**Kick-off: draw-out air circuit breaker for low-voltage switchboards**

Industrial customers need a three-pole breaker that switches and protects a feeder and rolls out of our switchgear cell for service. We expect to sell 600 a year.

**Rating.** 1200 A continuous at 40 °C, without fans. 600 V AC, 60 Hz, breaking 42 kA, to ANSI C37.13. Some go on 250 V DC feeders.

**The cell, which is fixed.**
- Room: 580 wide, 840 deep including the operating handle, 800 high.
- Rails: 482 between centres.
- Main bars: 100 x 12 at 140 pitch, in rows 202 and 442 above the rails.
- Racking forks: for 16 mm pins.
- Earth jaw: for a 6 mm tongue, level with the bar ends. Earth must connect first.
- Control contacts: pitch 31.
- Door opening: 145 x 330.

The hoist allows 180 kg.

**Operation.** It closes from a 125 V battery that sags to 100 V and rises to 140 V, drawing at most 20 A, or by hand with no more than 350 N. Remote tripping must work from 70 V. A fault must open it even while someone is still closing it, and even with the battery dead. The overload setting must cover at least 100 to 140% of rating, and must ride through a motor start of six times the setting for 10 s.

**Safety.** It can't be racked while closed. It takes a 6 mm padlock when open, and shows its state at the front. One fitter with hand tools must reach the contacts without disturbing the mechanism.

**Money.** Works cost is to stay under 7,000 dollars. We are switchgear builders with a small assembly bench. Tooling must pay back within three years at this volume, so put special tools on parts that repeat wherever you can.

The designer's answer:

**What the cell and the fault current dictate**

The bars fix three poles at 140 pitch, with studs 240 apart in height. Two load cases size the rest: 1200 A for ever, which is copper section and contact pressure, and 42 kA for a few cycles, which tries to blow the contacts open.

First, where does the mechanism go? Under the poles would keep the breaker shallow. But a closing magnet of the size I need stands 211 high (6 packer, 25 and 25 end plates, 155 housing), and the lower bars are only 202 above the rails. So the mechanism goes in front of the poles and the arc chutes above the contacts. That gives 518 over the racking pins, 760 deep and 722 high.

The frame is a back panel and side plates 5 thick, with three pans 3 thick. Doubling the thickness would add about 30 kg to an estimated 150 and leave nothing under the hoist's limit. An 8 x 50 rib on the lower shelf, just behind the mechanism, carries its load to the side plates.

**Carrying 1200 A past a moving joint**

A flexible braid for the full current would need about 600 mm² per pole at 2 A/mm², bending through 26° at every operation. A hinge pin that carries current depends on its own wear. I make each main blade a sprung bridge instead, with a silver-nickel tip at the top and another at its heel, and a slotted eye, so the pin only locates it. Four blades of 8 x 25 share the current, each pressed with an estimated 710 N. The gap when open is about 30.

The narrowest copper outside the bolted joints is the lower stud's neck, 55 x 12 less a 6 mm screw hole: 588 mm², or 2.0 A/mm².

Two arcing arms per pole, tipped with tungsten-copper, touch while the mains are still about 2 apart, and part after them. Each is a rocker pivoted high on the carrier. The current runs down its long tail, and the loop's force turns the tip into its mate: I estimate 1200 N of pressure against 1000 N of repulsion at 42 kA. Only these arms need a braid, of 35 mm².

Each arc has its own chute with seven steel plates at 13 pitch, and a perforated plate over them. The chute comes off with one bolt.

**Closing, and letting go while still being closed**

A motor-charged spring would close well, but it needs a motor, gearing, a cam and a second latch. The battery allows 20 A, so I use a plunger directly. Its coil takes 13.7 A at 125 V and 15.3 A at 140 V. The stroke is 48, over which a flat-faced magnet starts weakly. A cone of 30° a side halves the gap measured square to its face, and lands on a flat tip 40 across.

The plunger turns a shaft whose arms push a toggle of two 65 links nearly straight. Two pawls snap under the knee. If tripping meant pulling those pawls away, a plunger still pushing would hold the contacts shut. So the far end of the toggle stands on a cradle, and the cradle is latched. Release the latch and the toggle collapses, whatever the plunger does.

The cradle's 450 N m at a radius of 125 puts 3.6 kN on the latch. A plain sliding latch would need about 25 N m to move (0.15 x 3600 N x 46 mm). A hardened roller on needles, and needles under the trip bar, bring that to an estimated 0.5 N m.

The latch bites 1.2 at a radius of 46, which is 1.5° of the trip bar. Every release turns it further: overload 2.2°, handle 3.5°, knob 5.5°, remote coil 15°.

The handle works the same closing shaft through a crank of 34 and a short link that swings out as the contact springs compress, which spreads the hard part of the stroke. I estimate 33 N m with friction, so 235 N at 140 from the axis.

Two springs open the poles, which arrive with about 21 J. Rubber alone would throw them back, so a bought hydraulic damper takes that over the last 10 of travel, about 2.1 kN on average, and rubber is only the rest.

**Overload protection with a dead battery**

Current transformers and electronics give nothing on a DC feeder. I put a laminated yoke round the lower stud, which is its single turn, and let an armature turn the trip bar. An oil dashpot delays it. Screwing the dashpot up takes the air gap from 10 to 5 and lowers the setting. Two coupling springs give way at a short circuit, so the armature needn't wait for the oil.

**What 600 a year pays for**

A tool pays back soonest on a part that repeats within the breaker. Base and both shelves share one pressed pan form, 1,800 a year. One phenolic base serves all six studs, 3,600 a year, and each hand of chute wall, in BMC, also runs to 3,600. The mouldings get draft, and the phenolic bases moulded-in brass nuts.

Frame plates, cranks and links are laser-cut, so I keep them flat or simply bent and ream only the holes that fit pins, bushes and shafts. The studs are milled from copper bar, the blades and fingers stamped; all are silvered. Handle and escutcheon are sand-cast aluminium, and the magnet housing is ductile iron. The links to the poles, and the paddles that the live overload armatures lift, are glass laminate, which keeps the mechanism dead. Barriers are routed laminate.

Needle bearings, damper, plunger switches, resistor, rectifier and fasteners are bought.

**Building it**

The frame is welded, painted and put on its rollers. Pole bases, studs and overload trips go in next, then the closing shaft and the bench-built mechanism. Moving contacts follow, then magnet, upper shelf, switches and wiring. Finger clusters, chutes and barriers come last, so they are also the first off for service. Eccentrics at the carriers set each pole's contact travel.

**Check against the brief**

- Room: met, 518 x 760 x 722 in 580 x 840 x 800.
- Mass: met on the estimate of 150 kg against 180; to be weighed.
- Bars, rails, forks and door: met, built to the given sizes, with a collar of 109 x 301 in the 145 x 330 door.
- Control contacts: 31 apart in each block, but 41 between blocks; if the cell's strip is continuous, the blocks must move from 134 to 124 centres.
- Earth first: met. The tongue reaches 13 past the finger ends.
- 1200 A without fans: to be tested. The neck at 2.0 A/mm² is the hot spot: its temperature rise must be worked out before release and, if too high, the neck and the drop bar on it made wider, and the yoke with them; the screw hole is too short to matter much.
- 42 kA, 600 V and 250 V DC: to be tested. The margins are thin: 1200 N against 1000 at the arcing tips, and 285 against 250 at the main tips. A blade taking 7% over its quarter of the current would lift, so the sharing must be worked out; stiffer contact springs need a stronger magnet.
- Closing current: met, 15.3 A at 140 V, of 20 allowed.
- Closing at 100 V: to be tested. With a warm coil and extra friction I expect only about 1 V to spare, which is too little: the coil needs thicker wire than 1.15, for which 15.3 A leaves room under 20.
- Remote tripping at 70 V: to be tested; I expect 26 N against about 20 needed.
- Hand force: 235 N estimated; to be tested.
- Opening while being closed: met by the latched cradle.
- Opening with a dead battery: met by the direct-acting trips.
- Overload setting: about 80 to 160% expected, and at least 14 s at six times with the oil at 25 °C; both to be tested at calibration. At 60 °C it thins by nearly half, to under 8 s where 10 are asked, so a thicker oil is needed.
- Racking: met. The knob trips the breaker within 5 of its 12 travel, while the slide still stands 5 deep in the rail.
- Padlock: met. The eye is 8, and the raised tab locks the handle at trip.
- State: met, by a flag linked to the pole shaft.
- Access: met. Barriers unclip and each chute has one bolt.
- Works cost and tooling payback: not costed; both must be, against 7,000 dollars and three years, before release. The shared pan, base and chute tools, the laser-cut frame and the direct plunger serve them. The relay's base and cover, the terminal block, the knob and the door trim need tools for one part a breaker, and are the doubtful ones.

design.py (build123d, millimetres) builds the pieces and their assembly, and ends with product, the parts list, where each made piece names the folder of its shop programs. Its other words: bodies: what moves as one, the first standing still; joins: how the copies of a body hold; joints: a tree, each at 0 in the pose drawn; stops: copies that meet at the end of a range; loops: pins that close a linkage; followers: pushed along until they touch; springs: their two ends; order: each copy with the way it comes from, and how far; show: about six seconds of the product at work; yearly: how many are made in a year; spec: the ratings, loads, sizes and flows of such a product; drives: what moves each axis; tools: tool points with their payload; harnesses: wires and cables with their ends, holds and runs, cut to length; fills: oil, gas, sand, potting or vacuum in a vessel, not drawn. Part 1 of 8:

FILE: design.py
"""Three-pole draw-out air circuit breaker: 600 V, 1600 A frame with 1200 A trips, closed by solenoid or handle. It stands open."""

import math
from collections import namedtuple

from build123d import *


def polar(origin, radius, angle):
    return origin[0] + radius * math.cos(math.radians(angle)), origin[1] + radius * math.sin(math.radians(angle))


def aim(a, b):
    return math.degrees(math.atan2(b[1] - a[1], b[0] - a[0])) % 360


def meet(a, from_a, b, from_b, hand):
    """Where two links from a and b join: left (1) or right (-1) of the line from a to b."""
    span = math.dist(a, b)
    return polar(a, from_a, aim(a, b) + hand * math.degrees(math.acos((from_a**2 + span**2 - from_b**2) / (2 * from_a * span))))


# Pairs of numbers are (y, z) in the mechanism and poles, (x, y) on the shelves. y = 0 is the rear edge of the barriers.
O, BOTH, THROUGH = (0, 0), (-1, 1), 800
CLEAR = {3: 3.4, 4: 4.5, 5: 5.5, 6: 6.6, 8: 9, 10: 11, 12: 13.5}
COARSE = {3: 0.5, 4: 0.7, 5: 0.8, 6: 1, 8: 1.25, 10: 1.5, 12: 1.75, 14: 2}
RUN, TIGHT, FORCED, PLAY = 0.06, 0.03, 0.05, 0.2  # off a running shaft; on a pressed one to 12 and over 12; between links
CLOSE_IN = 0.04  # by so much a bush's bore shrinks as it is pressed in
DOWEL_FIT = 0.02  # by so much the hole for a dowel is reamed small
LOCK_WASHER = {4: (7.6, 0.9), 5: (9.2, 1.2), 6: (11.8, 1.6), 8: (14.8, 2), 10: (18.1, 2.2)}  # DIN 127: outside, thickness
HIGH_COLLAR = {10: (16, 2.5)}  # DIN 7980, for socket heads
LOCK = {d: t for d, (_, t) in LOCK_WASHER.items()}
INSERT = {4: (7, 8), 6: (10, 12), 8: (12, 15)}  # moulded-in brass nuts: across flats, length
WELD_NUT, WELD_NUT_HOLE = {5: (10, 4), 8: (14, 6.5)}, {5: 7, 8: 10.5}  # DIN 929: across flats, height; the hole for its pilot
TOOTHED_T = 0.8  # DIN 6798 A8.4
RELIEF = {3: (2.2, 1.5), 4: (2.9, 2), 5: (3.7, 2)}  # DIN 76: root, width
E_CLIP = {6: (5, 11, 0.7), 8: (6, 12, 0.7), 10: (8, 16, 1), 12: (9, 18.5, 1.1)}  # shaft: groove, outside, thickness

# Frame
PAN_HALF, PAN_FRONT, PAN_HIGH, PAN_T, PAN_EDGE, PAN_CORNER = 245, -323, 23, 3, 9, 14
BASE_Z, LOWER_Z, UPPER_Z = 23, 123, 344
PLATE_T, PANEL_Y, PANEL_HIGH, PANEL_REAR, RAIL_ROOM = 5, 80, 645, 108, 40
SIDE_IN, SIDE_FRONT, FOOT_FRONT = 228, -283, -265
PANEL_BACK, SIDE_OUT = PANEL_Y + PLATE_T, SIDE_IN + PLATE_T
RIB_Y, RIB_T, RIB_HIGH = -90, 8, 50
HAND_HOLE = [(-68, 130, 6), (10, 130, 6), (10, 238, 6), (-98, 238, 6)]
SHELF_BOLTS = [(-170, 327), (50, 327)]
NOTCH_HALF, NOTCH_FRONT, NOTCH_R = 214, -142, 10
HOOK_D, HOOK_HOLES = 14, [(s * 224, z) for s in BOTH for z in (467, 607)]
LIFTING_EYE, EYE_D, EYE_HALF = (-68, 400), 25, 25  # abreast of the centre of gravity and 100 above it
ROLLERS, ROLLER_D, ROLLER_WIDE = [(-200, 60), (40, 60)], 50, 12
RACKING_PIN, RACKING_OUT = (50, 200), 14
POT_WINDOW, POT_WELL_R, POT_WELL_LONG = (100, 131, 176), 19, 30  # behind and under each dashpot
STIFFENER_Z, STIFFENER_HIGH, STIFFENER_DEEP, ACCESS_D = 333, 60, 25, 16
BASE_HOLES = {7: [(s * 208, -288) for s in BOTH], 9: [(176, -292)], 4: [(116, -292)]}
EARTH_X, EARTH_BOLTS, EARTH_T = 212, (-258, 20), 6

# Poles
PITCH = 140
POLES = (-PITCH, 0, PITCH)
UPPER_STUD, LOWER_STUD = 477, 237
STUD_WIDE, STUD_T, STUD_END, STUD_BEVEL, NECK_WIDE, NECK_R = 100, 12, 197, 3, 55, 5.5
STUD_LEDGE, STUD_NOSE, LEDGE_R = (44, 210), 222.5, 3  # inside the cluster, the stud runs on as two ledges and a tongue
BASE_WIDE, BASE_UP, BASE_DOWN, BASE_T, NOSE_Y = 136, 53, 59, 27, 10
BASE_SCREWS = [(s * 54, z) for s in BOTH for z in (-45, 39)]
BLOCK_FRONT, BLOCK_WIDE, BLOCK_HIGH, BLOCK_BOLT, BLOCK_THREAD = -25, 90, 42, 31, 14
HINGE, HINGE_HALF, HINGE_HIGH, HINGE_R, HINGE_SLOT, HINGE_BOLTS = (-48, 368), 12.5, 75, 12, 15, (318, 340)
HINGE_REAR, HINGE_WAIST, BLADE_EYE, HEEL_R = 27.5, -22, 10.5, 7
EYE_ENDS = [(-2, 0), (0.5, 0)]  # a main blade's eye is a slot, so that its heel follows 2 of wear and tolerance
BLADE_HALF, TIP_T, MAIN_T, ARCING_T = 12.5, 3, 8, 6
MAINS, CHUTES, ARCING_ARMS = (-45, -15, 15, 45), (-33, 33), (-31, 31)
MAIN_R, ARCING_R, ARCING_TOP, CONTACT_BLOCK = 85, 165, 190, (20, 25)
MAIN_SPRING_R = 36
ARM_OPEN, MAIN_WIPE, ARCING_LEAD = 22, 3.5, 4  # degrees, degrees, mm
CONTACT_Y = HINGE[0] + BLADE_HALF + TIP_T
CARRIER_HALF, CARRIER_T, CARRIER_WEB, WEB_FOOT, WEB_TOP, LUG = 55, 3, -53, 80, 106, (-57, 13)
STUD_SWING, BAR_T, BAR_HIGH, BAR_BACK = 4, 12, 25, -37
BAR_FRONT, BAR_R = BAR_BACK - BAR_T, MAIN_SPRING_R - STUD_SWING / 2
WIPE_D, WIPE_LONG, WIPE_THREAD, WIPE_SLOT, COLLAR_D, COLLAR_T, PILOT_D, PILOT_TOP = 6, 61, 18, (1, 2), 17, 2, 9.5, 5  # the wipe studs
WIPE_NUT_D, WIPE_NUT_LONG, WIPE_NUT_FLATS, WIPE_NUT_HEAD, WIPE_NUT_THREAD = 10, 19, 12, 6, 9
WIPE_FOOT, GUIDE_D, GUIDE_LONG, GUIDE_HEAD = 9, 8, 80, (14, 3)  # the plungers of the arcing springs are pins to ISO 2341
ARCING_PIVOT, ARCING_BOSS, ARCING_ROCK, CROWN_R, CROWN_LEAN, KNEE_R, TOE_R = (-12, 124), 14, 23, 25, 9, 9, 5
CROWN, ARCING_KNEE, ARCING_TOE = (BLADE_HALF + TIP_T - CROWN_R, ARCING_R), (BAR_BACK + KNEE_R, 38), (BAR_BACK - BAR_T / 2, 118)
ARCING_SEATS = [(ARCING_TOE[0], r) for r in (ARCING_TOE[1] - TOE_R - GUIDE_HEAD[1], BAR_R + BAR_HIGH / 2)]  # of an arcing spring, on its plunger and on the spring bar
ECCENTRIC_D, ECCENTRIC_THROW, ECCENTRIC_LEAN, ECCENTRIC_FLATS, LUG_T, LUG_SCREW_LEAN, LUG_SCREW_LONG = 15, 1.5, 30, 18, 12, 135, 6
ECCENTRIC = polar(LUG, -ECCENTRIC_THROW, ECCENTRIC_LEAN)
HINGE_SLOTS = [(x, MAIN_T + 2 * PLAY) for x in MAINS]
HINGE_SIDE, HINGE_GRIP, HINGE_WASHER_T, PHASE_GAP = CARRIER_HALF - 2 * PLAY, CARRIER_HALF + CARRIER_T + 0.3, 2, 13
HORN_FACE, HORN_WIDE, HORN_FOOT, HORN_KNEE, HORN_TOP, HORN_LAND = CONTACT_Y - ARCING_LEAD + TIP_T, 16, 496, 555, 590, 3
HORN_SCREW, HORN_SINK, CHUTE_SCREW, HORN_THREAD = 508, 2.24 * 6, 548, 10
DROP_Y = HINGE[0] - HINGE_HALF - STUD_T
BRAID_X, BRAID_EYE, BRAID_FOOT, BRAID_THREAD, BRAID_LEAN, BRAID_DROOP = ARCING_ARMS[1] + ARCING_T / 2, (22, 32), (0, -54), 10, -25, -10  # from the hinge

# Arc chutes and barriers
CHUTE_HALF, CHUTE_SLOT, CHUTE_RIM, CHUTE_COVE, VENT_HALF, VENT_R = 23, 10.5, 16, 6, 13.5, 9
CHUTE_FOOT, CHUTE_SEAM, CHUTE_VENT, CHUTE_TOP = 470, UPPER_STUD + STUD_T / 2 + BLOCK_HIGH, 567, 668
CHUTE_FACE, CHUTE_REAR, CHUTE_WALL, CHUTE_STUDS = -194, -8, 10, (502, 537)
HORN_BACK, RUNNER_Y = CHUTE_REAR - CHUTE_WALL, CHUTE_FACE + CHUTE_WALL
CHUTE_RIVETS = [(-188, 556), (-140, 652), (-14, 628), (-14, 575)]
SPLITTERS, SPLITTER_Z, SPLITTER_HIGH, SPLITTER_HALF = [-118 + 13 * i for i in range(7)], 562, 80, 13
MUFFLER, MUFFLER_LONG, MUFFLER_T = (-70, 647), 100, 3
BARRIER_T, BARRIER_DEEP, BARRIER_TOP, STRIP_HALF, STRIP_HIGH = 3, 220, 722, 218, 59
BARRIERS = (-STRIP_HALF + BARRIER_T / 2, -PITCH / 2, PITCH / 2, STRIP_HALF - BARRIER_T / 2)
CLEATS = [(x + s * BARRIER_T / 2, s) for x, s in zip(BARRIERS, (1, -1, -1, -1))]  # the barrier's face, and the side it looks to
CLEAT_LEG, CLEAT_HOLE, CLEAT_RIVETS, STRIP_HOLE = 25, 14, (-19.5, 19.5), 15
FRONT_STRIP_Z, REAR_STRIP_Z, LATCH_SCREW_Z, CLIP_T = 461, 664.5, 578, 0.8
HOOK_Y, HOOK_LONG, HOOK_BITE = -182, 25, 10
BARRIER_HOLE = (CLEAT_HOLE - BARRIER_DEEP, 410)

# Finger clusters and secondary blocks
CLUSTER_Y, FINGER_NOSE, FINGER_END, FINGER_D, FINGER_T, FINGER_BACK, GROOVE = 223, 52, 64, 16, 6, 24, 0.8
FINGERS = [10.3 * i for i in range(-3, 4)]
COMB_T, CAGE_HALF, CAGE_T, SPOOL_D, SPOOL_ROOT, SPOOL_SOCKET = 0.8, 43, 2, 28, 22.6, 20
CAGE_INSIDE, CAGE_FRONT, CAGE_TOP, LEAF_LONG = CAGE_HALF - CAGE_T - PLAY, -34, 39, 29
FINGER_Z, FINGER_RAMP, SPOOL_Y, CAGE_SIDE, CAGE_TAIL, TONGUE_SIDE = STUD_T / 2 - GROOVE + FINGER_D / 2, 28, 14, 32, 21, CAGE_INSIDE - PLAY
CREASE_SLOPE, CREASE_DEEP, CREASE_R, LEAF_SET, CLUSTER_PIN_D = 20, 1.75, 3.2, 5.2, 6  # the leaves are bent LEAF_SET degrees further than they sit
DIMPLES, DIMPLE_D, DIMPLE_HIGH = [(x, s * 8) for x in FINGERS for s in BOTH], 1.5, 0.3
CAGE_FLOAT = 1.7  # up and down on the stud's ledges: the cluster tilts 2.3 degrees to a bar that is 4 off the middle
CLUSTER_PIN_Z = FINGER_BACK - CREASE_DEEP + (COMB_T + CREASE_R) / math.cos(math.radians(CREASE_SLOPE)) - CREASE_R + CLUSTER_PIN_D / 2
CHANNEL_HALF, CHANNEL_Z, CHANNEL_TOP, CHANNEL_REAR, CHANNEL_T = 180, 590, 677, 133, 3
SECONDARY_PITCH, SECONDARY_Y, EAR_X, EAR_T = 134, 120, 33.5, 17
SECONDARY_WIDE, SECONDARY_HIGH, SECONDARY_DEEP, SECONDARY_FLOOR = 118, 24, 62, 14
WAYS, TERMINAL_Y, TERMINAL_D = (-46.5, -15.5, 15.5, 46.5), 45, 10
WIRE_CLIPS, WIRE_Y, WIRE_ROOM = (149, 67, -135), 107, 9.5

# Operating mechanism
MECH_HALF, MECH_T, MECH_REAR, MECH_TOP, MECH_FLANGE, MECH_BOLT_X = 45, 4, -95, 316, 78, 66
MECH_FRONT = PAN_FRONT + PLATE_T
MECH_FEET, FRONT_BOLTS, TRIM_BOLTS = (-275, -185), (180, 265), (155, 295)
POLE_SHAFT, POLE_SHAFT_D, CRANK_T, CRANK_HUB, CRANK_END, POLE_CRANK, DRIVE_CRANK, SIGNAL_CRANK = (-150, 285), 32, 15, 25, 12, 45, 55, 40
POLE_LINK, TOGGLE, PUSH_LINK, LINK_T, PUSH_T = 87, 65, 136, 4, 6
CRADLE, CRADLE_ARM, CRADLE_LEAN, CRADLE_TAIL, TAIL_X, TAIL_T, CRADLE_HUB_D, CRADLE_BOSS = (-279, 160), 74, 77, 125, 21, 10, 30, 24
CRADLE_SET = 1  # degrees from rest until the latch holds the cradle; at rest the latch falls in 2 clear of the roller
OVERTRAVEL = 0.65  # degrees of the contacts; it lifts the knee 4 over the holding pawls, of which play and wind-up take about 2
TRIP_BAR, TRIP_BAR_D, LATCH_REACH, LATCH_ROLLER, LATCH_BITE, TRIP_TURN, LEVER_T = (-150, 178), 12, 36, 10, 1.2, 17, 8
LATCH_X, PADDLE_X, ROCKER_X, ROCKER_HUB_D = 33, -37, 52.3, 45
PROP, PROP_X, PROP_T = (-188, 150), 14, 5
CLOSING_SHAFT, CLOSING_LEVER, CLOSING_BEARINGS, BEARING_T, BEARING_BOLTS = (-20, 72), 195, (-55, 180), 15, (-20, 20)
CLOSING_D, CLOSING_HUB = 30, 25
HAND_NOSE, TRIP_NOSE, NOSE_R, LIFT_ARM_T = (-291, 68), (-283, 226), 6, 10
PIVOT_D, HUB_D, PIN_D, POST_D, SIGNAL_D, JOURNAL_D, ROLLER_LONG = 12, 18, 10, 8, 6, 20, 10
POLE_BUSH_D, TRIP_BUSH_D, CLOSING_BUSH_D, HANDLE_BUSH_D = 38, 20, 25, 20
NEEDLE, NEEDLE_LONG, NEEDLE_FIT = {10: 14, 12: 16}, 10, 0.03  # drawn cups HK 1010 and HK 1210 to ISO 3245, in R6 seats: the latch bears 3.6 kN and must trip with 0.5 N m
RACE = 0.01  # off a shaft that needles run on: h6, hardened, ground and unplated
SPRING_X, SPRING_FOOT_Z, SMALL_SPRING, TRIP_SPRING_X = 72.3, 142, 62, -38.5
POST_ROOT, POST_TIP, TRIP_POST = 6, 4, 17  # a hook lies in the groove of a post, so far from its tip
BUFFER_WIDE, BUFFER_DEEP, BUFFER_HIGH, BUFFER_SUNK, BEAM_FOOT, BEAM_TOP, BEAM_THREAD = 30, 20, 20, 3, 130, 178, 18
DAMPER_X, DAMPER_D, DAMPER_PITCH, DAMPER_LONG, DAMPER_ROD, DAMPER_STROKE, DAMPER_SPARE, DAMPER_OUT, DAMPER_LEDGE = 29, 14, 1.5, 70, (4.8, 25), 12, 2, 7, 20  # with the poles open, DAMPER_SPARE of its stroke is left
CRANKS = (-PITCH, PITCH, DAMPER_X)  # pinned to the pole shaft: two for the outer poles, and one that strikes the damper


def linkage(arm):
    """The pins from a contact arm that leans by so many degrees back to the closing shaft, with the latch set."""
    lug = polar(HINGE, math.hypot(*LUG), aim(O, LUG) + arm)
    crank = meet(POLE_SHAFT, POLE_CRANK, lug, POLE_LINK, -1)
    drive = polar(POLE_SHAFT, DRIVE_CRANK, aim(POLE_SHAFT, crank) - 90)
    knee = meet(CRADLE_PIN_SET, TOGGLE, drive, TOGGLE, -1)
    return lug, crank, drive, knee, meet(CLOSING_SHAFT, CLOSING_LEVER, knee, PUSH_LINK, 1)


# Pins as drawn, with the latch SET, SHUT on the holding pawls, and at the TOP of the closing stroke
CRADLE_PIN, CRADLE_PIN_SET = [polar(CRADLE, CRADLE_ARM, CRADLE_LEAN + turn) for turn in (0, CRADLE_SET)]
ROLLER_PIN_SET = meet(CRADLE, CRADLE_TAIL, TRIP_BAR, LATCH_REACH, 1)
ROLLER_PIN = polar(CRADLE, CRADLE_TAIL, aim(CRADLE, ROLLER_PIN_SET) - CRADLE_SET)
LUG_PIN, CRANK_PIN, DRIVE_PIN, _, _ = linkage(ARM_OPEN)
_, _, _, KNEE_SHUT, PUSH_PIN_SHUT = linkage(-MAIN_WIPE)
_, CRANK_PIN_TOP, _, _, PUSH_PIN_TOP = linkage(-MAIN_WIPE - OVERTRAVEL)
KNEE = meet(CRADLE_PIN, TOGGLE, DRIVE_PIN, TOGGLE, -1)
PUSH_PIN = meet(CLOSING_SHAFT, CLOSING_LEVER, KNEE, PUSH_LINK, 1)
KNEE_SET, KNEE_TRIPPED = meet(PUSH_PIN, PUSH_LINK, CRADLE_PIN_SET, TOGGLE, -1), meet(PUSH_PIN_TOP, PUSH_LINK, DRIVE_PIN, TOGGLE, 1)
SHAFT_OPEN, LEVER_OPEN = aim(POLE_SHAFT, CRANK_PIN), aim(CLOSING_SHAFT, PUSH_PIN)
SHAFT_TURN, SHAFT_BACK = (aim(POLE_SHAFT, CRANK_PIN_TOP) - SHAFT_OPEN) % 360, aim(POLE_SHAFT, meet(POLE_SHAFT, DRIVE_CRANK, KNEE_SET, TOGGLE, 1)) - aim(POLE_SHAFT, DRIVE_PIN)
CRADLE_TURN = aim(CRADLE, meet(CRADLE, CRADLE_ARM, KNEE_TRIPPED, TOGGLE, 1)) - CRADLE_LEAN
SPRING_FOOT, BEAM_BOLT, BUFFER_Z = (CRANK_PIN[0], SPRING_FOOT_Z), (CRANK_PIN[0], BEAM_TOP - 10), CRANK_PIN[1] - CRANK_END - BUFFER_HIGH
BEAM_CROWN, DAMPER_Z = BUFFER_Z + BUFFER_SUNK, CRANK_PIN[1] - CRANK_END - DAMPER_OUT
PAWL_REACH, PAWL_FACE, PAWL_SPREAD = math.dist(KNEE_SHUT, PROP) - PIN_D / 2 - 0.05, aim(PROP, KNEE_SHUT) - 2, 5
LATCH_FACE, LATCH_THROAT = LATCH_REACH + LATCH_ROLLER + 0.05, 3
PROP_POST = (PROP[0], PROP[1] + 24)
PROP_ANCHOR = (PROP_POST[0] - SMALL_SPRING, PROP_POST[1])
LATCH_EYE = (-205, 210)
LATCH_ANCHOR = (LATCH_EYE[0], LATCH_EYE[1] + SMALL_SPRING)

# Escutcheon and handle
FACE_Z, BOX_WIDE, BOX_HIGH, BOX_DEEP, BOX_WALL, BOSS_HIGH, HUB_Y = 257, 90, 282, 56, 4, 7, -405
TRIM_WIDE, TRIM_HIGH, TRIM_Y, TRIM_T, BOX_EAR = 161, 355, -361.5, 1.5, 5
HANDLE_Z, HANDLE_SHAFT_D, HANDLE_PIN_Y, HANDLE_PIN_D, WINDOW_Z = 304, 16, -421, 6, 347
HASP, HASP_R, HASP_T, HASP_REACH, HEEL_Y, HEEL_DEEP = (-411, 319), 5, 4, 34, 13.5, 7
HASP_TURN, HEEL_HIGH, SHACKLE, SHACKLE_D = 68, 11, (-11, 1.5), 8  # for shackles of 3.5 to 7
HUB_HIGH, BOX_EARS, BADGE_SCREWS = PAN_FRONT - HUB_Y, [(s * MECH_BOLT_X, z - HANDLE_Z) for s in BOTH for z in TRIM_BOLTS], [(s * 18, -86) for s in BOTH]
TRIM_CORNER, TRIM_COLLAR, TRIM_THREAD = 24, 10, 12
HANDLE_CRANK, HANDLE_REST, HANDLE_TRIP, HANDLE_CLOSE, HANDLE_CRANK_T = 34, 206, 40, 125, 6
HANDLE_CRANK_Y, HANDLE_LINK, HANDLE_LINK_T, HANDLE_LINK_R, BAR_PIN_X = -310.5, 31, 5, 8, -17
STOP_FROM, STOP_TO, STOP_INNER, STOP_BITE, STOP_OUTER = 305, 335, 20, 12, 44
HEEL_SLOT = [polar(O, r, 90 + HANDLE_TRIP) for r in (2 * HEEL_Y, HEEL_Y)]
HANDLE_PIN = polar((0, HANDLE_Z), HANDLE_CRANK, HANDLE_REST)  # x, z
LIFT_X, LIFT_Y, LIFT_WIDE, LIFT_T, LIFT_HEAD, LIFT_PIN_D = -28, -305, 24, 6, 9, 14
LIFT_PIN_Z, HANDLE_LINK_Y = HAND_NOSE[1] - NOSE_R - LIFT_PIN_D / 2, (HANDLE_CRANK_Y + LIFT_Y) / 2


def hung(turn):
    """The height of the lift bar's pin, which hangs by its link from the crank of a handle that is turned so far."""
    x, z = polar((0, HANDLE_Z), HANDLE_CRANK, HANDLE_REST - turn)
    return z - math.sqrt(HANDLE_LINK**2 - (x - BAR_PIN_X)**2)


BAR_PIN, LIFT_DOWN = (BAR_PIN_X, hung(0)), hung(0) - hung(-HANDLE_TRIP)
GUIDE_T, HANDLE_SOCKET, HASP_SLOT = 10, 27, HASP_T + 1
LIFT_GUIDES = (140, 223)
RETURN_ARM, RETURN_LEAN, CENTRING_ARM, CENTRING_T, CENTRING_STOP_R, RETURN_FOOT_Z = 26, 250, 30, 6, 36, 150
RETURN_POST, CENTRING_STOP = [polar((0, HANDLE_Z), r, RETURN_LEAN) for r in (RETURN_ARM, CENTRING_STOP_R)]  # x, z
RETURN_FEET, CENTRING_Y = (-10, CENTRING_ARM), PAN_FRONT - 3 - PLAY
RETURN_ARM_Y = CENTRING_Y - CENTRING_T - PLAY

# Closing solenoid
SOLENOID, SOLENOID_HALF, SHIM_T, END_T, END_EDGE, HOUSING_HIGH = (154, -251), 68, 6, 25, 0.5, 155
SOLENOID_BOLTS, HOUSING_THREAD = [(s * 33, t * 53) for s in BOTH for t in BOTH], 22
HOUSING_HALF, HOUSING_BEVEL, HOUSING_Z = 69, 21, LOWER_Z + SHIM_T + END_T
HOUSING_TOP, TONGUE_HALF, TONGUE_Y, TONGUE_LONG = HOUSING_Z + HOUSING_HIGH, 29, SOLENOID_HALF - 6, END_T - 0.5
PLUNGER_D, PLUNGER_Z, PLUNGER_LONG, TUBE_D, COIL_ROOM = 60, 36, 178, 65, 108
POLE_TIP_D, POLE_TAPER, POLE_SOCKET_D, POLE_SOCKET_DEEP = 40, math.tan(math.radians(30)), 41, 13  # the plunger's cone and its socket in the core
POLE_SOCKET_MOUTH = POLE_SOCKET_D + 2 * POLE_SOCKET_DEEP * POLE_TAPER
TUBE_BORE, SEAT_D, POLE_SHIM_T, VENT_D, FORK_WIDE, FORK_DEEP = PLUNGER_D + 0.4, 64, 0.5, 8, LEVER_T + 1, 40
CORE_PITCH, CORE_SET, CORE_PINS, CORE_PIN_DEEP = 1.5, 3, [polar(O, 24, 180 + 45 * k) for k in range(8)], 12  # the core screws up or down by CORE_SET
CORE_LOCK, CORE_WINDOW = (SOLENOID[0] + CORE_PINS[0][0], SOLENOID[1]), (52, 24, 6, 21)  # the window's width, depth, corners and distance behind the core's axis
CORE_THREAD = (2 * CORE_SET, END_T + CORE_SET)
PAD_T, PAD_STUD = 10, 20  # the plunger's buffer screws 3 up or down
PLUNGER_ARM = CLOSING_SHAFT[0] - SOLENOID[1]
PLUNGER_PIN = (SOLENOID[1], CLOSING_SHAFT[1] - PLUNGER_ARM * math.tan(math.radians(LEVER_OPEN)))
HELD, STROKE = [CLOSING_SHAFT[1] - PLUNGER_ARM * math.tan(math.radians(aim(CLOSING_SHAFT, pin))) - PLUNGER_PIN[1] for pin in (PUSH_PIN_SHUT, PUSH_PIN_TOP)]
POLE_FACE = PLUNGER_Z + PLUNGER_LONG + STROKE
LEVER_TURN = LEVER_OPEN - aim(CLOSING_SHAFT, PUSH_PIN_TOP)

# Cut-off switch, economy resistor and freewheel diode
CUT_OFF, CUT_OFF_D, CUT_OFF_BUSH, CUT_OFF_TIP, CUT_OFF_HIGH, CUT_OFF_TABS, PANEL_NUT_T = (-120, -160), 12, 11, 17, 29, (-30, -12), 2.5
CUT_OFF_TRAVEL, CUT_OFF_PRESS, STRIKER_WIDE, STRIKER_T = 5.5, 1.4, 20, 5  # the switch makes after 0.4
CUT_OFF_Z, BLOCKING, BLOCKING_Z = LOWER_Z + 1.5, (-93, CUT_OFF[1]), LOWER_Z - 1.2  # a like switch, set lower, is still pressed 1.2 with the knee on its pawls
RESISTOR, RESISTOR_FEET, RESISTOR_FOOT_T, RESISTOR_HALF, RESISTOR_AXIS = (-145, 255), [(s * 9.9, s * 9.15) for s in BOTH], 2, 25, 7
DIODE, DIODE_HIGH, DIODE_TAB, DIODE_TAB_R = (40, 270), 7.5, 13, 12

# Trips
YOKE_Y, YOKE_T, YOKE_HALF, YOKE_LEG, YOKE_FOOT = -43, 24, 44, 15, 219
HANGER_BOLTS, AIR_GAP, ARMATURE_T = [(s * 36.5, 225) for s in BOTH], 10, 10
TRIP_LIFT, TRIP_SCREW_HIGH = 3, 9  # the trip screw is set so that the last of the gap lifts the paddle; 2 frees the latch
ARMATURE_Z, PADDLE_NOSE = YOKE_FOOT - AIR_GAP - ARMATURE_T, (DROP_Y, YOKE_FOOT + TRIP_SCREW_HIGH - TRIP_LIFT + NOSE_R)
HANGER_Z, HANGER_T, ADJUST, ADJUSTER_D = 188, 4, AIR_GAP / 2, 12  # half the gap about halves the pick-up, from 160% to 80%
CROSSHEAD_T, CROSSHEAD_WIDE, COUPLING_STUDS = 6, 18, [(s * 34, 0) for s in BOTH]
CROSSHEAD_Z, COUPLING_FOOT, COUPLING_THREAD, SEAT_Z, SEAT_T, SEAT_FLATS = ARMATURE_Z - CROSSHEAD_T, 140, 32, 152.5, 5, 18
CAP_Z, CAP_FLANGE, CAP_ROOF, CAP_TOP, GASKET_T = 167, 173, 159.5, 177, 1
CYLINDER_Z, CYLINDER_TOP, CYLINDER_D, CYLINDER_BORE, CAP_WAIST, DRAIN_D = 137.5, 162.5, 23, 20, 14, 3
POT_Z, POT_TOP, POT_FLOOR, POT_D, POT_BORE, POT_THREAD, POT_MOUTH = 133, CAP_FLANGE - 0.8 * GASKET_T, 2, 32, 26, 27, 7
ROD_D, ROD_Z, ROD_CLIPS, PISTON_T, PISTON_HUB = 6, 135.5, (138, 143.5), 4, 9
PISTON_Z, FIRST_TICK = ROD_CLIPS[0], POT_TOP - 8
PISTON_PORTS = [polar(O, 6.2, 45 + 90 * k) for k in range(4)]
SHUNT_X, SHUNT_Z, SHUNT_Y, SHUNT_DEEP, SHUNT_WIDE, SHUNT_HIGH, SHUNT_T, SHUNT_STROKE = -192, 149, -287, 56, 51, 57, 3, 8
SHUNT_SCREWS = [(SHUNT_X + 14, -300), (SHUNT_X - 14, -221)]
SHUNT_SEAT, SHUNT_TUBE_D, SHUNT_BORE, SHUNT_TIP_D, SHUNT_POCKET, SHUNT_THREAD = 22, 18, 16, 9.5, (7.5, 10), 8
SHUNT_REST, SHUNT_SLEEVE, SHUNT_FACE, SHUNT_TUBE_END, SHUNT_SHIM = 4.5, 16, 32, 47, 0.8  # from the front of the frame
CIRCLIP_GROOVE, CIRCLIP_T = 21, 1.2  # DIN 471 for a shaft of 22
SHUNT_CONE, SHUNT_CAP, SHUNT_POLE = 30, 1.5, SHUNT_FACE + SHUNT_SHIM + SHUNT_STROKE
KNOB_X, KNOB_Z, KNOB_Y, KNOB_STROKE, KNOB_SPAN, KNOB_T = -212, 62, -292, 12, 60, 5
ROD_GAP, TRIP_GAP = 1.5, 11  # at rest, from the push rods and the lift bar's pin to their levers: the handle trips after 27 degrees
TRIP_PIN_Z = TRIP_NOSE[1] + NOSE_R + TRIP_GAP + POST_D / 2
ROD_END, PADDLE_HUB, GUARD_R, GUARD_ARC, GUARD_LONG = TRIP_BAR[0] - NOSE_R - ROD_GAP, 12, 24, 135, 42


def swing(nose, rise):
    """How far the trip bar turns as the nose of one of its levers is lifted or pressed down."""
    reach, high = math.dist(TRIP_BAR, nose), nose[1] - TRIP_BAR[1]
    return abs(math.degrees(math.asin((high + rise) / reach) - math.asin(high / reach)))


def pushed(z, d, stroke):
    """How far the trip bar turns as the upper edge of a rod pushes the flank of a hanging paddle."""
    long, back = TRIP_BAR[1] - z, ROD_END + stroke - TRIP_BAR[0]
    return math.degrees(math.atan2(back, long - d / 2) + math.asin(PADDLE_HUB / math.hypot(back, long - d / 2)) - math.asin((PADDLE_HUB - NOSE_R) / long))


OVERLOAD_TURN, HAND_TURN = swing(PADDLE_NOSE, TRIP_LIFT), swing(TRIP_NOSE, TRIP_GAP - LIFT_DOWN)
KNOB_TURN, SHUNT_TURN = pushed(KNOB_Z, 8, KNOB_STROKE), round(pushed(SHUNT_Z, 3, SHUNT_STROKE))

# Racking interlock
INTERLOCK_ARM, INTERLOCK_T, INTERLOCK_OFF, CROSS_PIN_D = 30, 4, 4, 4
INTERLOCK = (-164, KNOB_Z + INTERLOCK_ARM)
ROD_PIN, SLIDE_PIN = (INTERLOCK[0] - KNOB_STROKE / 2, KNOB_Z), (INTERLOCK[0] + INTERLOCK_ARM, INTERLOCK[1] - KNOB_STROKE / 2)
SLIDE_STUDS = [(SLIDE_PIN[0], z) for z in (50, 74)]
INTERLOCK_X, SLIDE_X = INTERLOCK_OFF + PLAY - SIDE_IN, -SIDE_OUT - INTERLOCK_OFF - PLAY - INTERLOCK_T

# Flag, auxiliary switches, control relay, terminal block
SIGNAL_PIN, THIN_T = polar(POLE_SHAFT, SIGNAL_CRANK, SHAFT_OPEN + 180), 3
FLAG, FLAG_TAIL, FLAG_Y, FLAG_TURN, FLAG_FIELD, FLAG_WIDE, FLAG_T = (-285, 358), (-202, 376), -369, 15, 22.5, 46, 1.5
FLAG_X = CRANK_T / 2 - THIN_T
AUX_X, AUX_Y, AUX_WIDE, AUX_HIGH, AUX_DEEP, AUX_COVER = -166, -248, 106, 53, 48, 3
AUX_SHAFTS = [(-270, UPPER_Z + 27 + i * AUX_HIGH) for i in range(2)]
AUX_BOLTS, AUX_SCREW_Z = [(AUX_X + s * 45, -287) for s in BOTH], 45
AUX_LEVER, AUX_LEAN, AUX_TURN, AUX_BACK = 36, 20, 34, 5
AUX_POLES, ROTOR_D, ROTOR_HALF = [(-32, AUX_TURN), (-13, AUX_TURN), (13, 0), (32, 0)], 24, 39.5  # two make and two break as the breaker closes
SMALL_PIN_D = 3
TAB_WIDE, TAB_T, TAB_LONG, TAB_UP = 6.3, 0.8, 8, 16  # quick-connect tab 6.3 x 0.8
SHANK_WIDE, SHOULDER_WIDE, SHOULDER_LONG, STAKE_WIDE, STAKE_LONG = 9, 12, 2, 10.4, 1  # of a switch contact, in, before and behind the wall of its case
AUX_LEFT, AUX_GAP, AUX_FLAT, COUPLING_LEAN = AUX_X - AUX_WIDE / 2, 0.5, 3.2, 36
AUX_PIN, COUPLING_PINS = polar(AUX_SHAFTS[0], AUX_LEVER, AUX_LEAN), [polar(shaft, AUX_LEVER, COUPLING_LEAN) for shaft in AUX_SHAFTS]
AUX_DRIVE_X, COUPLING_X = -ROCKER_X - LEVER_T, AUX_LEFT - AUX_GAP - 2 * THIN_T - PLAY
RELAY_X, RELAY_Y, RELAY_Z, RELAY_WIDE, RELAY_HIGH, RELAY_DEEP, RELAY_BASE_T, COVER_T = -146, -244, 254.5, 84, 104, 60, 10, 3
RELAY_FACE, RELAY_BASE_Z, RELAY_POST_Z, RELAY_TERMINAL_Z, RELAY_WAYS = RELAY_Y - RELAY_BASE_T, 263, 246, 316, (-32, -16, 0, 16, 32)
STRAPS, STRAP_T, STRAP_SCREWS = (193, 230), 5, (-225, -205)
RELAY_SCREWS = [(-28, STRAPS[0]), (28, STRAPS[0]), (0, STRAPS[1])]
BLOCK_X, BLOCK_Y, BLOCK_WAYS, BLOCK_TOP, BLOCK_SCREW_Z, BLOCK_FEET, BLOCK_MIDDLE, WAY_WIDE = 164, -274, (-24, -8, 8, 24), 38, 17, (-46, 44), 8, 8
NAMEPLATE_X, NAMEPLATE_Z, NAMEPLATE_SCREWS = 154, 328, (-48, 48)
BLOCK_BOLTS = [(BLOCK_X + x, BLOCK_Y + BLOCK_MIDDLE) for x in BLOCK_FEET]

# Contactor X and anti-pump relay Y are two like clappers; along each, y counts from its hinge, and heights count from the base
CLAPPERS, CLAPPER_Z, CLAPPER_HIGH, CLAPPER_HALF, CLAPPER_T, CLAPPER_FRAME_T, CLAPPER_TAIL = (-24, 24), 247, 40.5, 11.5, 5, 2, -10
RELAY_CORE_Y, RELAY_CORE_D, RELAY_THREAD, ANCHOR_HIGH, CLAPPER_RIVETS = 18, 10, 7, 8.5, [(-6, 6), (6, 6)]
MAKE_Y, BREAK_Y, SLAT_T, BRIDGE_T, BRIDGE_HALF, BRIDGE_ROOT, BRIDGE_RIVETS = 47, -36, 2.5, 0.4, 8, 14, [(-2.6, -18), (2.6, -18)]
POST_HIGH, BUTTON_T, BUTTON_CROWN, BUS_T, RESIDUAL = 39.3, 1.2, 8, 1.5, 0.2
RELAY_POLE = CLAPPER_HIGH - CLAPPER_T / 2 - RESIDUAL
BREAK_CROWN = (BREAK_Y, CLAPPER_T / 2 + SLAT_T - BUTTON_T + BUTTON_CROWN)
CLAPPER_OPEN = math.degrees(math.acos((POST_HIGH + BUTTON_T + BUTTON_CROWN - CLAPPER_HIGH) / math.hypot(*BREAK_CROWN))) + 90 - aim(O, BREAK_CROWN)
MAKE_Z, BREAK_Z = CLAPPER_Z + MAKE_Y, CLAPPER_Z + BREAK_Y - 1
BRIDGE_BEND = polar(polar((CLAPPER_Z, CLAPPER_HIGH), MAKE_Y - BRIDGE_ROOT, CLAPPER_OPEN), CLAPPER_T / 2, CLAPPER_OPEN + 90)
FOOT_WAY = -100  # from the upper links to the sixth, at the foot of the relay
RELAY_LINKS, FOOT_SCREWS = [(x, 0) for x in RELAY_WAYS] + [(0, FOOT_WAY)], [z + FOOT_WAY for z in (RELAY_TERMINAL_Z, MAKE_Z)]

# Coils for 125 V DC and short duty, each on a former between two cheeks
Coil = namedtuple("Coil", "bore eye outside long cheek turns wire amps")
CLOSING_COIL = Coil(TUBE_D + 0.3, 67, 106, HOUSING_HIGH - 1, 1, 2000, 1.15, 13.7)
SHUNT_COIL = Coil(SHUNT_SEAT + 0.3, 24, 48, SHUNT_DEEP - 2 * SHUNT_T - 0.5, 1, 5400, 0.3, 0.84)
RELAY_COIL = Coil(RELAY_CORE_D + 0.2, 11.5, 22, 32, 1, 13000, 0.09, 0.07)
CLOSING_PULL, SHUNT_PULL = 1080, 40

# Wiring: holes in the upper shelf; tie saddles by what they are welded to, place, the way off that face, the way of the wires
UP, DOWN, LEFT, RIGHT, FRONT, REAR = [0, 0, 1], [0, 0, -1], [-1, 0, 0], [1, 0, 0], [0, -1, 0], [0, 1, 0]
GROMMETS, GROMMET_D, LEAD_WAY, LEAD_Z, SADDLE_HIGH, LOOM_Z = [(-176, -172), (52, -246)], 20, -30, 5, 4, 305
PANEL_GROMMET = (-166, 574)
SADDLES = {
    **{f"{side} {level}": ("Back panel-1", (s * 210, PANEL_Y, z), FRONT, DOWN) for s, side in zip(BOTH, ("left", "right")) for level, z in (("corner", 622), ("top", 548), ("foot", 400))},
    "left rear": ("Side plate-1", (-SIDE_IN, 10, LOOM_Z), RIGHT, FRONT), "left middle": ("Side plate-1", (-SIDE_IN, -120, LOOM_Z), RIGHT, FRONT),
    "left front": ("Side plate-1", (-SIDE_IN, -265, LOOM_Z - 20), RIGHT, FRONT),
    "trip": ("Side plate-1", (-SIDE_IN, -180, 235), RIGHT, DOWN),
    **{f"coil {level}": ("Side plate-2", (SIDE_OUT, y, LOOM_Z), RIGHT, FRONT) for level, y in (("rear", 10), ("middle", -115), ("front", -240))},
    **{f"shelf {level}": ("Upper shelf-1", (227, y, UPPER_Z), UP, FRONT) for level, y in (("rear", -5), ("middle", -130), ("front", -235))},
    **{f"signal {level}": ("Upper shelf-1", (-229, y, UPPER_Z), UP, FRONT) for level, y in (("rear", 10), ("middle", -125), ("front", -200))},
    "block": ("Upper shelf-1", (95, -240, UPPER_Z), UP, LEFT),
    **{f"channel {side}": ("Secondary channel-1", (x, 100, CHANNEL_Z), DOWN, RIGHT) for side, x in (("left", -95), ("middle", -12), ("right", 60), ("end", 122))},
    "under right": ("Upper shelf-1", (-10, -270, UPPER_Z - PAN_T), DOWN, LEFT), "under left": ("Upper shelf-1", (-85, -285, UPPER_Z - PAN_T), DOWN, LEFT),
}


# Places: a piece's own z points to the right, the left, the front, the rear or down.
def right(x, at=O, angle=0):
    return Pos(x, *at) * Rot(angle, 0, 0) * Plane.YZ.location


def outward(hand, x, at):
    return right(hand * x, at) * Rot(0, 90 - 90 * hand, 0)


def front(x, y, z):
    return Pos(x, y, z) * Rot(90, 0, 0)


def rear(x, y, z):
    return Pos(x, y, z) * Rot(-90, 0, 0)


def down(x, y, z):
    return Pos(x, y, z) * Rot(180, 0, 0)


def less(a, b):
    return a[0] - b[0], a[1] - b[1]


LUG_SCREW = Pos(0, 0, LUG_T / 2) * Rot(0, 0, LUG_SCREW_LEAN) * Rot(0, 90, 0)

# Moulded-in inserts, each in the coordinates of its moulding
BASE_INSERTS = [Pos(*at) for at in BASE_SCREWS]
SUPPORT_INSERTS = [Pos(y, z) * Rot(0, 90 * s, 0) for s, y in zip(BOTH, (HINGE[0] + HINGE_REAR, PANEL_Y)) for z in HINGE_BOLTS]
CASE_INSERT, ROTOR_BRIDGES = Pos(0, AUX_SCREW_Z, AUX_DEEP), [Pos(0, 0, x) * Rot(0, 0, angle) for x, angle in AUX_POLES]
BLOCK_LINKS, WAY_SEATS = [Pos(x, 0, 0) for x in BLOCK_WAYS], [front(0, -1, BLOCK_SCREW_Z), Pos(0, BLOCK_MIDDLE, BLOCK_TOP + 1)]
RELAY_INSERTS = [Pos(x, z) for z in (RELAY_TERMINAL_Z, MAKE_Z) for x in RELAY_WAYS] + [Pos(x, BREAK_Z if x else RELAY_POST_Z) for x in RELAY_WAYS] + [Pos(0, z) for z in FOOT_SCREWS]
EAR_INSERTS, WAY_TERMINALS = [down(s * EAR_X, 0, -EAR_T) for s in BOTH], [down(x, TERMINAL_Y, -SECONDARY_HIGH) for x in WAYS]


# Sketches and features
def outline(*corners):
    """A polygon; a third number rounds that corner."""
    points = [c[:2] for c in corners]
    area = sum(a[0] * b[1] - a[1] * b[0] for a, b in zip(points, points[1:] + points[:1]))
    with BuildSketch() as sketch:
        Polygon(*(points if area > 0 else points[::-1]), align=None)
        for x, y, *radius in corners:
            if radius and radius[0]:
                fillet(sketch.vertices().sort_by_distance((x, y, 0))[0], radius[0])
    return sketch.sketch


def patch(x0, x1, y0, y1, radius=0):
    return outline((x0, y0, radius), (x1, y0, radius), (x1, y1, radius), (x0, y1, radius))


def centred(wide, high, radius=0, y=0):
    return patch(-wide / 2, wide / 2, y - high / 2, y + high / 2, radius)


def discs(d, *centres):
    with BuildSketch() as sketch:
        with Locations(*(centres or [O])):
            Circle(d / 2)
    return sketch.sketch


def hexagon(flats):
    with BuildSketch() as sketch:
        RegularPolygon(flats / 2, 6, major_radius=False)
    return sketch.sketch


def sector(radius, start, end):
    with BuildSketch() as sketch:
        with BuildLine():
            rim = CenterArc(O, radius, start, end - start)
            Polyline(rim @ 1, O, rim @ 0)
        make_face()
    return sketch.sketch


def arm(a, radius_a, b, radius_b):
    """Two round ends and the tangents between them."""
    spread = math.degrees(math.acos((radius_a - radius_b) / math.dist(a, b)))
    way = aim(a, b)
    with BuildSketch() as sketch:
        with BuildLine():
            near = ThreePointArc(*[polar(a, radius_a, way + t) for t in (spread, 180, -spread)])
            far = ThreePointArc(*[polar(b, radius_b, way + t) for t in (-spread, 0, spread)])
            Line(near @ 1, far @ 0)
            Line(far @ 1, near @ 0)
        make_face()
    return sketch.sketch


def bent(path, t, radius):
    """The section of a bent sheet, which lies to the left of the path; radius is the inside one."""
    ways = [aim(a, b) for a, b in zip(path, path[1:])]
    near, far = [path[0]], [polar(path[0], t, ways[0] + 90)]
    for point, before, after in zip(path[1:], ways, ways[1:]):
        turn = (after - before + 180) % 360 - 180
        near.append((*point, radius + t * (turn > 0)))
        far.append((*polar(point, t / math.cos(math.radians(turn / 2)), before + turn / 2 + 90), radius + t * (turn < 0)))
    return outline(*near, path[-1], polar(path[-1], t, ways[-1] + 90), *far[::-1])


def tapered(sketch, high, angle):
    with BuildPart() as p:
        extrude(sketch, high)
        draft(p.faces().filter_by(Plane.XY, reverse=True), Plane.XY, angle if high > 0 else -angle)
    return p.part


def pad(sketch, start, end, plane=Plane.XY, draft=0, mode=Mode.ADD):
    """Extrudes a sketch between two heights over a plane. Draft narrows it on its way; a negative one widens it."""
    if draft:
        add(plane.offset(start) * tapered(sketch, end - start, draft), mode=mode)
    else:
        extrude(plane.offset(start) * sketch, end - start, mode=mode)


def pocket(sketch, start, end, plane=Plane.XY, draft=0):
    pad(sketch, start, end, plane, draft, Mode.SUBTRACT)


def trough(sketch, floor, rim, radius, plane=Plane.XY, mode=Mode.SUBTRACT):
    """A moulded pocket, whose floor runs into its walls with a radius."""
    room = tapered(sketch, rim - floor, -1)
    add(plane.offset(floor) * room.fillet(radius, room.edges().filter_by_position(Axis.Z, -0.01, 0.01)), mode=mode)


def holes(d, *centres, plane=Plane.XY):
    with Locations(*[plane * Pos(*c) for c in centres or [O]]):
        Hole(d / 2, THROUGH)


def tapped(d, depth, *centres, plane=Plane.XY):
    """Blind threads under a plane; the tap drill goes three pitches deeper."""
    r, floor = round(d - COARSE[d] + 0.001, 1) / 2, -depth - 3 * COARSE[d]
    for centre in centres or [O]:
        at = plane * Pos(*centre)
        profile = outline(O, (d / 2, 0), (d / 2, -depth), (r, -depth), (r, floor), (0, floor - 0.6 * r))
        revolve(at * (Plane.XZ * profile), Axis(at), mode=Mode.SUBTRACT)


def blend(radius):
    """Rounds the sharp inside corners of the sketch that is being drawn."""
    face = faces()[0]
    corners = [v for v in face.outer_wire().vertices() if sum(face.is_inside((*polar((v.X, v.Y), 0.2, a), 0)) for a in range(0, 360, 15)) > 13]
    if corners:
        fillet(corners, radius)


def turned(*corners, mode=Mode.ADD):
    """Revolves a profile of (radius, height) about z."""
    revolve(Plane.XZ * outline(*corners), Axis.Z, mode=mode)


def shaft(d, start, end, lead=0.5):
    turned((0, start), (d / 2 - lead, start), (d / 2, start + lead), (d / 2, end - lead), (d / 2 - lead, end), (0, end))


def groove(d, root, start, end):
    turned((root / 2, start), (d, start), (d, end), (root / 2, end), mode=Mode.SUBTRACT)


def clip_groove(d, at, way=1):
    groove(d, E_CLIP[d][0], at, at + way * (E_CLIP[d][2] + 0.05))


def relief(d, at, way):
    """Undercuts a thread at its shoulder."""
    root, wide = RELIEF[d]
    groove(d, root, at, at + way * wide)

# Frame
def pan_form(inset, deep=PAN_HIGH):
    half, nose, corner = PAN_HALF - inset, PAN_FRONT + inset, PAN_CORNER - inset
    with BuildPart() as p:
        pad(outline((-half, nose, corner), (half, nose, corner), (half, PANEL_Y), (-half, PANEL_Y)), -deep, -inset)
        fillet(p.edges().group_by(Axis.Z)[-1].sort_by(Axis.Y)[:-1], PAN_EDGE - inset)
    return p.part


def pan():
    """The pressing that base and shelves share: turned down at the front and sides, its top at z = 0."""
    add(pan_form(0))
    add(pan_form(PAN_T), mode=Mode.SUBTRACT)


def on_solenoid():
    return [(SOLENOID[0] + x, SOLENOID[1] + y) for x, y in SOLENOID_BOLTS]


def make_base_pan():
    """Round the two earth bolts it is masked on both sides before painting, and greased."""
    with BuildPart() as p:
        pan()
        for d, places in BASE_HOLES.items():
            holes(d, *places)
        holes(CLEAR[8], *[(EARTH_X, y) for y in EARTH_BOLTS], *[(x, CLOSING_SHAFT[0] + y) for x in CLOSING_BEARINGS for y in BEARING_BOLTS])
        holes(WELD_NUT_HOLE[8], SOLENOID)
    return p.part


def make_lower_shelf():
    with BuildPart() as p:
        pan()
        holes(CLEAR[8], *[(s * MECH_BOLT_X, y) for s in BOTH for y in MECH_FEET])
        holes(CLEAR[10], *on_solenoid())
        holes(PLUNGER_D + 6, SOLENOID)
        holes(5, (-120, -302), (-223, -302))
        holes(WELD_NUT_HOLE[5], *SHUNT_SCREWS)
        pocket(patch(LIFT_X - 9, LIFT_X + 9, LIFT_Y, -192, 3), 0, -PAN_T)  # lift arm
        pocket(patch(LIFT_X - 15, LIFT_X + 15, LIFT_Y - 2, LIFT_Y + LIFT_T + 2, 2), 0, -PAN_T)  # lift bar
        pocket(patch(-7, 7, -236, -192, 3), 0, -PAN_T)  # push link
        pocket(patch(KNOB_X - 6, KNOB_X + 6, -163, -123, 1.5), 0, -PAN_T)  # its rear end stops the trip bar
        holes(CUT_OFF_D + 0.5, CUT_OFF, BLOCKING)
        for x in POLES:  # a dashpot's cup is lowered into it to clear its rod, and drawn back
            pocket(arm((x, YOKE_Y), POT_WELL_R, (x, YOKE_Y + POT_WELL_LONG), POT_WELL_R), 0, -PAN_T)
    return p.part


def crank_window():
    """For the handle's crank and link."""
    return patch(-32, 18, HANDLE_CRANK_Y - HANDLE_CRANK_T - 1, LIFT_Y + 2, 2)


def eye_slots():
    """For the lifting eyes of the side plates."""
    return [patch(s * (SIDE_IN - 1), s * (SIDE_OUT + 1), LIFTING_EYE[0] - EYE_HALF - 4, LIFTING_EYE[0] + EYE_HALF + 4, 2) for s in BOTH]


def make_upper_shelf():
    with BuildPart() as p:
        pan()
        pocket(patch(-NOTCH_HALF, NOTCH_HALF, NOTCH_FRONT, PANEL_REAR, NOTCH_R), 0, -PAN_T)  # poles
        pocket(crank_window(), 0, -PAN_EDGE)
        for slot in eye_slots():
            pocket(slot, 0, -PAN_T)
        for x, y in ((FLAG_X + 4.5, -208), (AUX_DRIVE_X - 1.5, -218)):
            pocket(patch(x - 5, x + 5, y - 28, y + 28, 3), 0, -PAN_T)
        pocket(Pos(*SOLENOID) * centred(*CORE_WINDOW), 0, -PAN_T)  # the solenoid's core is set through it
        holes(5, CORE_LOCK)
        holes(CLEAR[10], *on_solenoid())
        for x in BARRIERS:
            pocket(patch(x - 2, x + 2, HOOK_Y + HOOK_BITE - 0.3, HOOK_Y + HOOK_BITE + HOOK_LONG + 0.5), 0, -PAN_T)
        holes(GROMMET_D, *GROMMETS)
        holes(WELD_NUT_HOLE[5], *AUX_BOLTS, *BLOCK_BOLTS)
        holes(CLEAR[6], *[(y, z - UPPER_Z) for y, z in SHELF_BOLTS], plane=Plane.YZ)
        pocket(discs(4, *[(NAMEPLATE_X + x, NAMEPLATE_Z - UPPER_Z) for x in NAMEPLATE_SCREWS]), -PAN_FRONT, -PAN_FRONT - PAN_T, Plane.XZ)
    return p.part


def make_back_panel():
    """With the breaker drawn out, each dashpot is read, set and filled through its own window."""
    wide, sill, head = POT_WINDOW
    with BuildPart() as p:
        pad(bent([(-PAN_HALF, PANEL_REAR), (-PAN_HALF, PANEL_Y), (PAN_HALF, PANEL_Y), (PAN_HALF, PANEL_REAR)], PLATE_T, PLATE_T), 0, PANEL_HIGH)
        for s in BOTH:
            pocket(patch(s * SIDE_OUT, s * 2 * PAN_HALF, -RAIL_ROOM, RAIL_ROOM, 1.5), -PANEL_Y, -PANEL_REAR, Plane.XZ)  # clears the cell's rails
        web = Plane.XZ.offset(-PANEL_BACK)
        for z in (UPPER_STUD, LOWER_STUD):
            pocket(centred(2 * PITCH + 120, 32, 5, z), 0, PLATE_T, web)  # one window for all poles: no steel ring round a phase
            for x in POLES:
                pocket(arm((x, z), 15.5, (x, z + BLOCK_BOLT), 15.5), 0, PLATE_T, web)
                holes(CLEAR[8], *[(x + u, z + v) for u, v in BASE_SCREWS], plane=web)
        holes(CLEAR[8], *[(x, z) for x in POLES for z in HINGE_BOLTS], plane=web)
        holes(5, *[(x, LATCH_SCREW_Z) for x in POLES], plane=web)
        holes(GROMMET_D, PANEL_GROMMET, plane=web)
        holes(HOOK_D, *HOOK_HOLES, plane=web)
        for x in POLES:
            pocket(patch(x - wide / 2, x + wide / 2, sill, head, 8), 0, PLATE_T, web)
        pocket(patch(EARTH_X - 40, EARTH_X - 4, BASE_Z - 2, BASE_Z + EARTH_T + 3, 2), 0, PLATE_T, web)
    return p.part


def make_side_plate():
    """The overcurrent trips are put in through its hand hole. Hung by the two eyes from a spreader, the breaker stays level."""
    (y, z), top = LIFTING_EYE, UPPER_Z - PAN_T
    ear = [(y + EYE_HALF, top, 3), (y + EYE_HALF, z + EYE_HALF, 20), (y - EYE_HALF, z + EYE_HALF, 20), (y - EYE_HALF, top, 3)]
    with BuildPart() as p:
        pad(outline((SIDE_FRONT, LOWER_Z), (PANEL_Y, LOWER_Z), (PANEL_Y, top), *ear, (SIDE_FRONT, top)), 0, PLATE_T)
        pocket(outline(*HAND_HOLE), 0, PLATE_T)
        holes(EYE_D, LIFTING_EYE)
        holes(CLEAR[6], *SHELF_BOLTS)
        holes(CLEAR[5], *[(y, z) for y in STRAP_SCREWS for z in STRAPS])
        holes(10.2, RACKING_PIN)
        holes(5, DIODE)
        holes(3, *[less(RESISTOR, foot) for foot in RESISTOR_FEET])
    return p.part


def make_shelf_rib():
    """Closed, the poles press the mechanism down with 6.6 kN, which it carries to the side plates."""
    with BuildPart() as p:
        pad(patch(-SIDE_IN, SIDE_IN, 0, RIB_T), 0, RIB_HIGH)
    return p.part


def make_foot_plate():
    with BuildPart() as p:
        pad(patch(FOOT_FRONT, PANEL_Y, BASE_Z, LOWER_Z - PAN_T), 0, PLATE_T)
        holes(10.2, *ROLLERS)
        holes(POST_D, INTERLOCK, *SLIDE_STUDS)
        pocket(arm(SLIDE_PIN, 3, polar(SLIDE_PIN, KNOB_STROKE, 90), 3), 0, PLATE_T)
    return p.part


def make_stiffener():
    half = STIFFENER_HIGH / 2
    with BuildPart() as p:
        pad(bent([(0, -half), (STIFFENER_DEEP, -half), (STIFFENER_DEEP, half), (0, half)], 3, 3), -SIDE_IN, SIDE_IN, Plane.YZ)
        holes(ACCESS_D, *[(x, z - STIFFENER_Z) for x in POLES for z in HINGE_BOLTS], plane=Plane.XZ)
    return p.part


def make_secondary_channel():
    with BuildPart() as p:
        path = [(CHANNEL_REAR, CHANNEL_TOP), (PANEL_BACK, CHANNEL_TOP), (PANEL_BACK, CHANNEL_Z), (CHANNEL_REAR, CHANNEL_Z)]
        pad(bent(path, CHANNEL_T, CHANNEL_T), -CHANNEL_HALF, CHANNEL_HALF, Plane.YZ)
        holes(CLEAR[6], *[(i * SECONDARY_PITCH + s * EAR_X, SECONDARY_Y) for i in (-1, 0, 1) for s in BOTH])
        pocket(discs(WELD_NUT_HOLE[5], *[(x, SECONDARY_Y) for x in WIRE_CLIPS]), CHANNEL_TOP, CHANNEL_TOP - CHANNEL_T)
    return p.part


def sleeve(bore, outside, long):
    """Spacers, sleeves, hubs and washers; also the room that a coil or a coil spring fills."""
    with BuildPart() as p:
        pad(discs(outside), 0, long)
        holes(bore)
    return p.part


def make_shelf_spacer():
    return sleeve(6, 16, PAN_HALF - PAN_T - SIDE_OUT)


def make_roller():
    r = ROLLER_D / 2
    with BuildPart() as p:
        turned((8, 0), (r + 4, 0), (r + 4, 2), (r, 3.5), (r, ROLLER_WIDE - 1), (r - 1, ROLLER_WIDE), (8, ROLLER_WIDE))
    return p.part


def make_roller_pin():
    with BuildPart() as p:
        shaft(10, -16, 1)
        pad(discs(16 - RUN), 0, ROLLER_WIDE + 1)
        pad(hexagon(22), ROLLER_WIDE + 1, ROLLER_WIDE + 5)
    return p.part
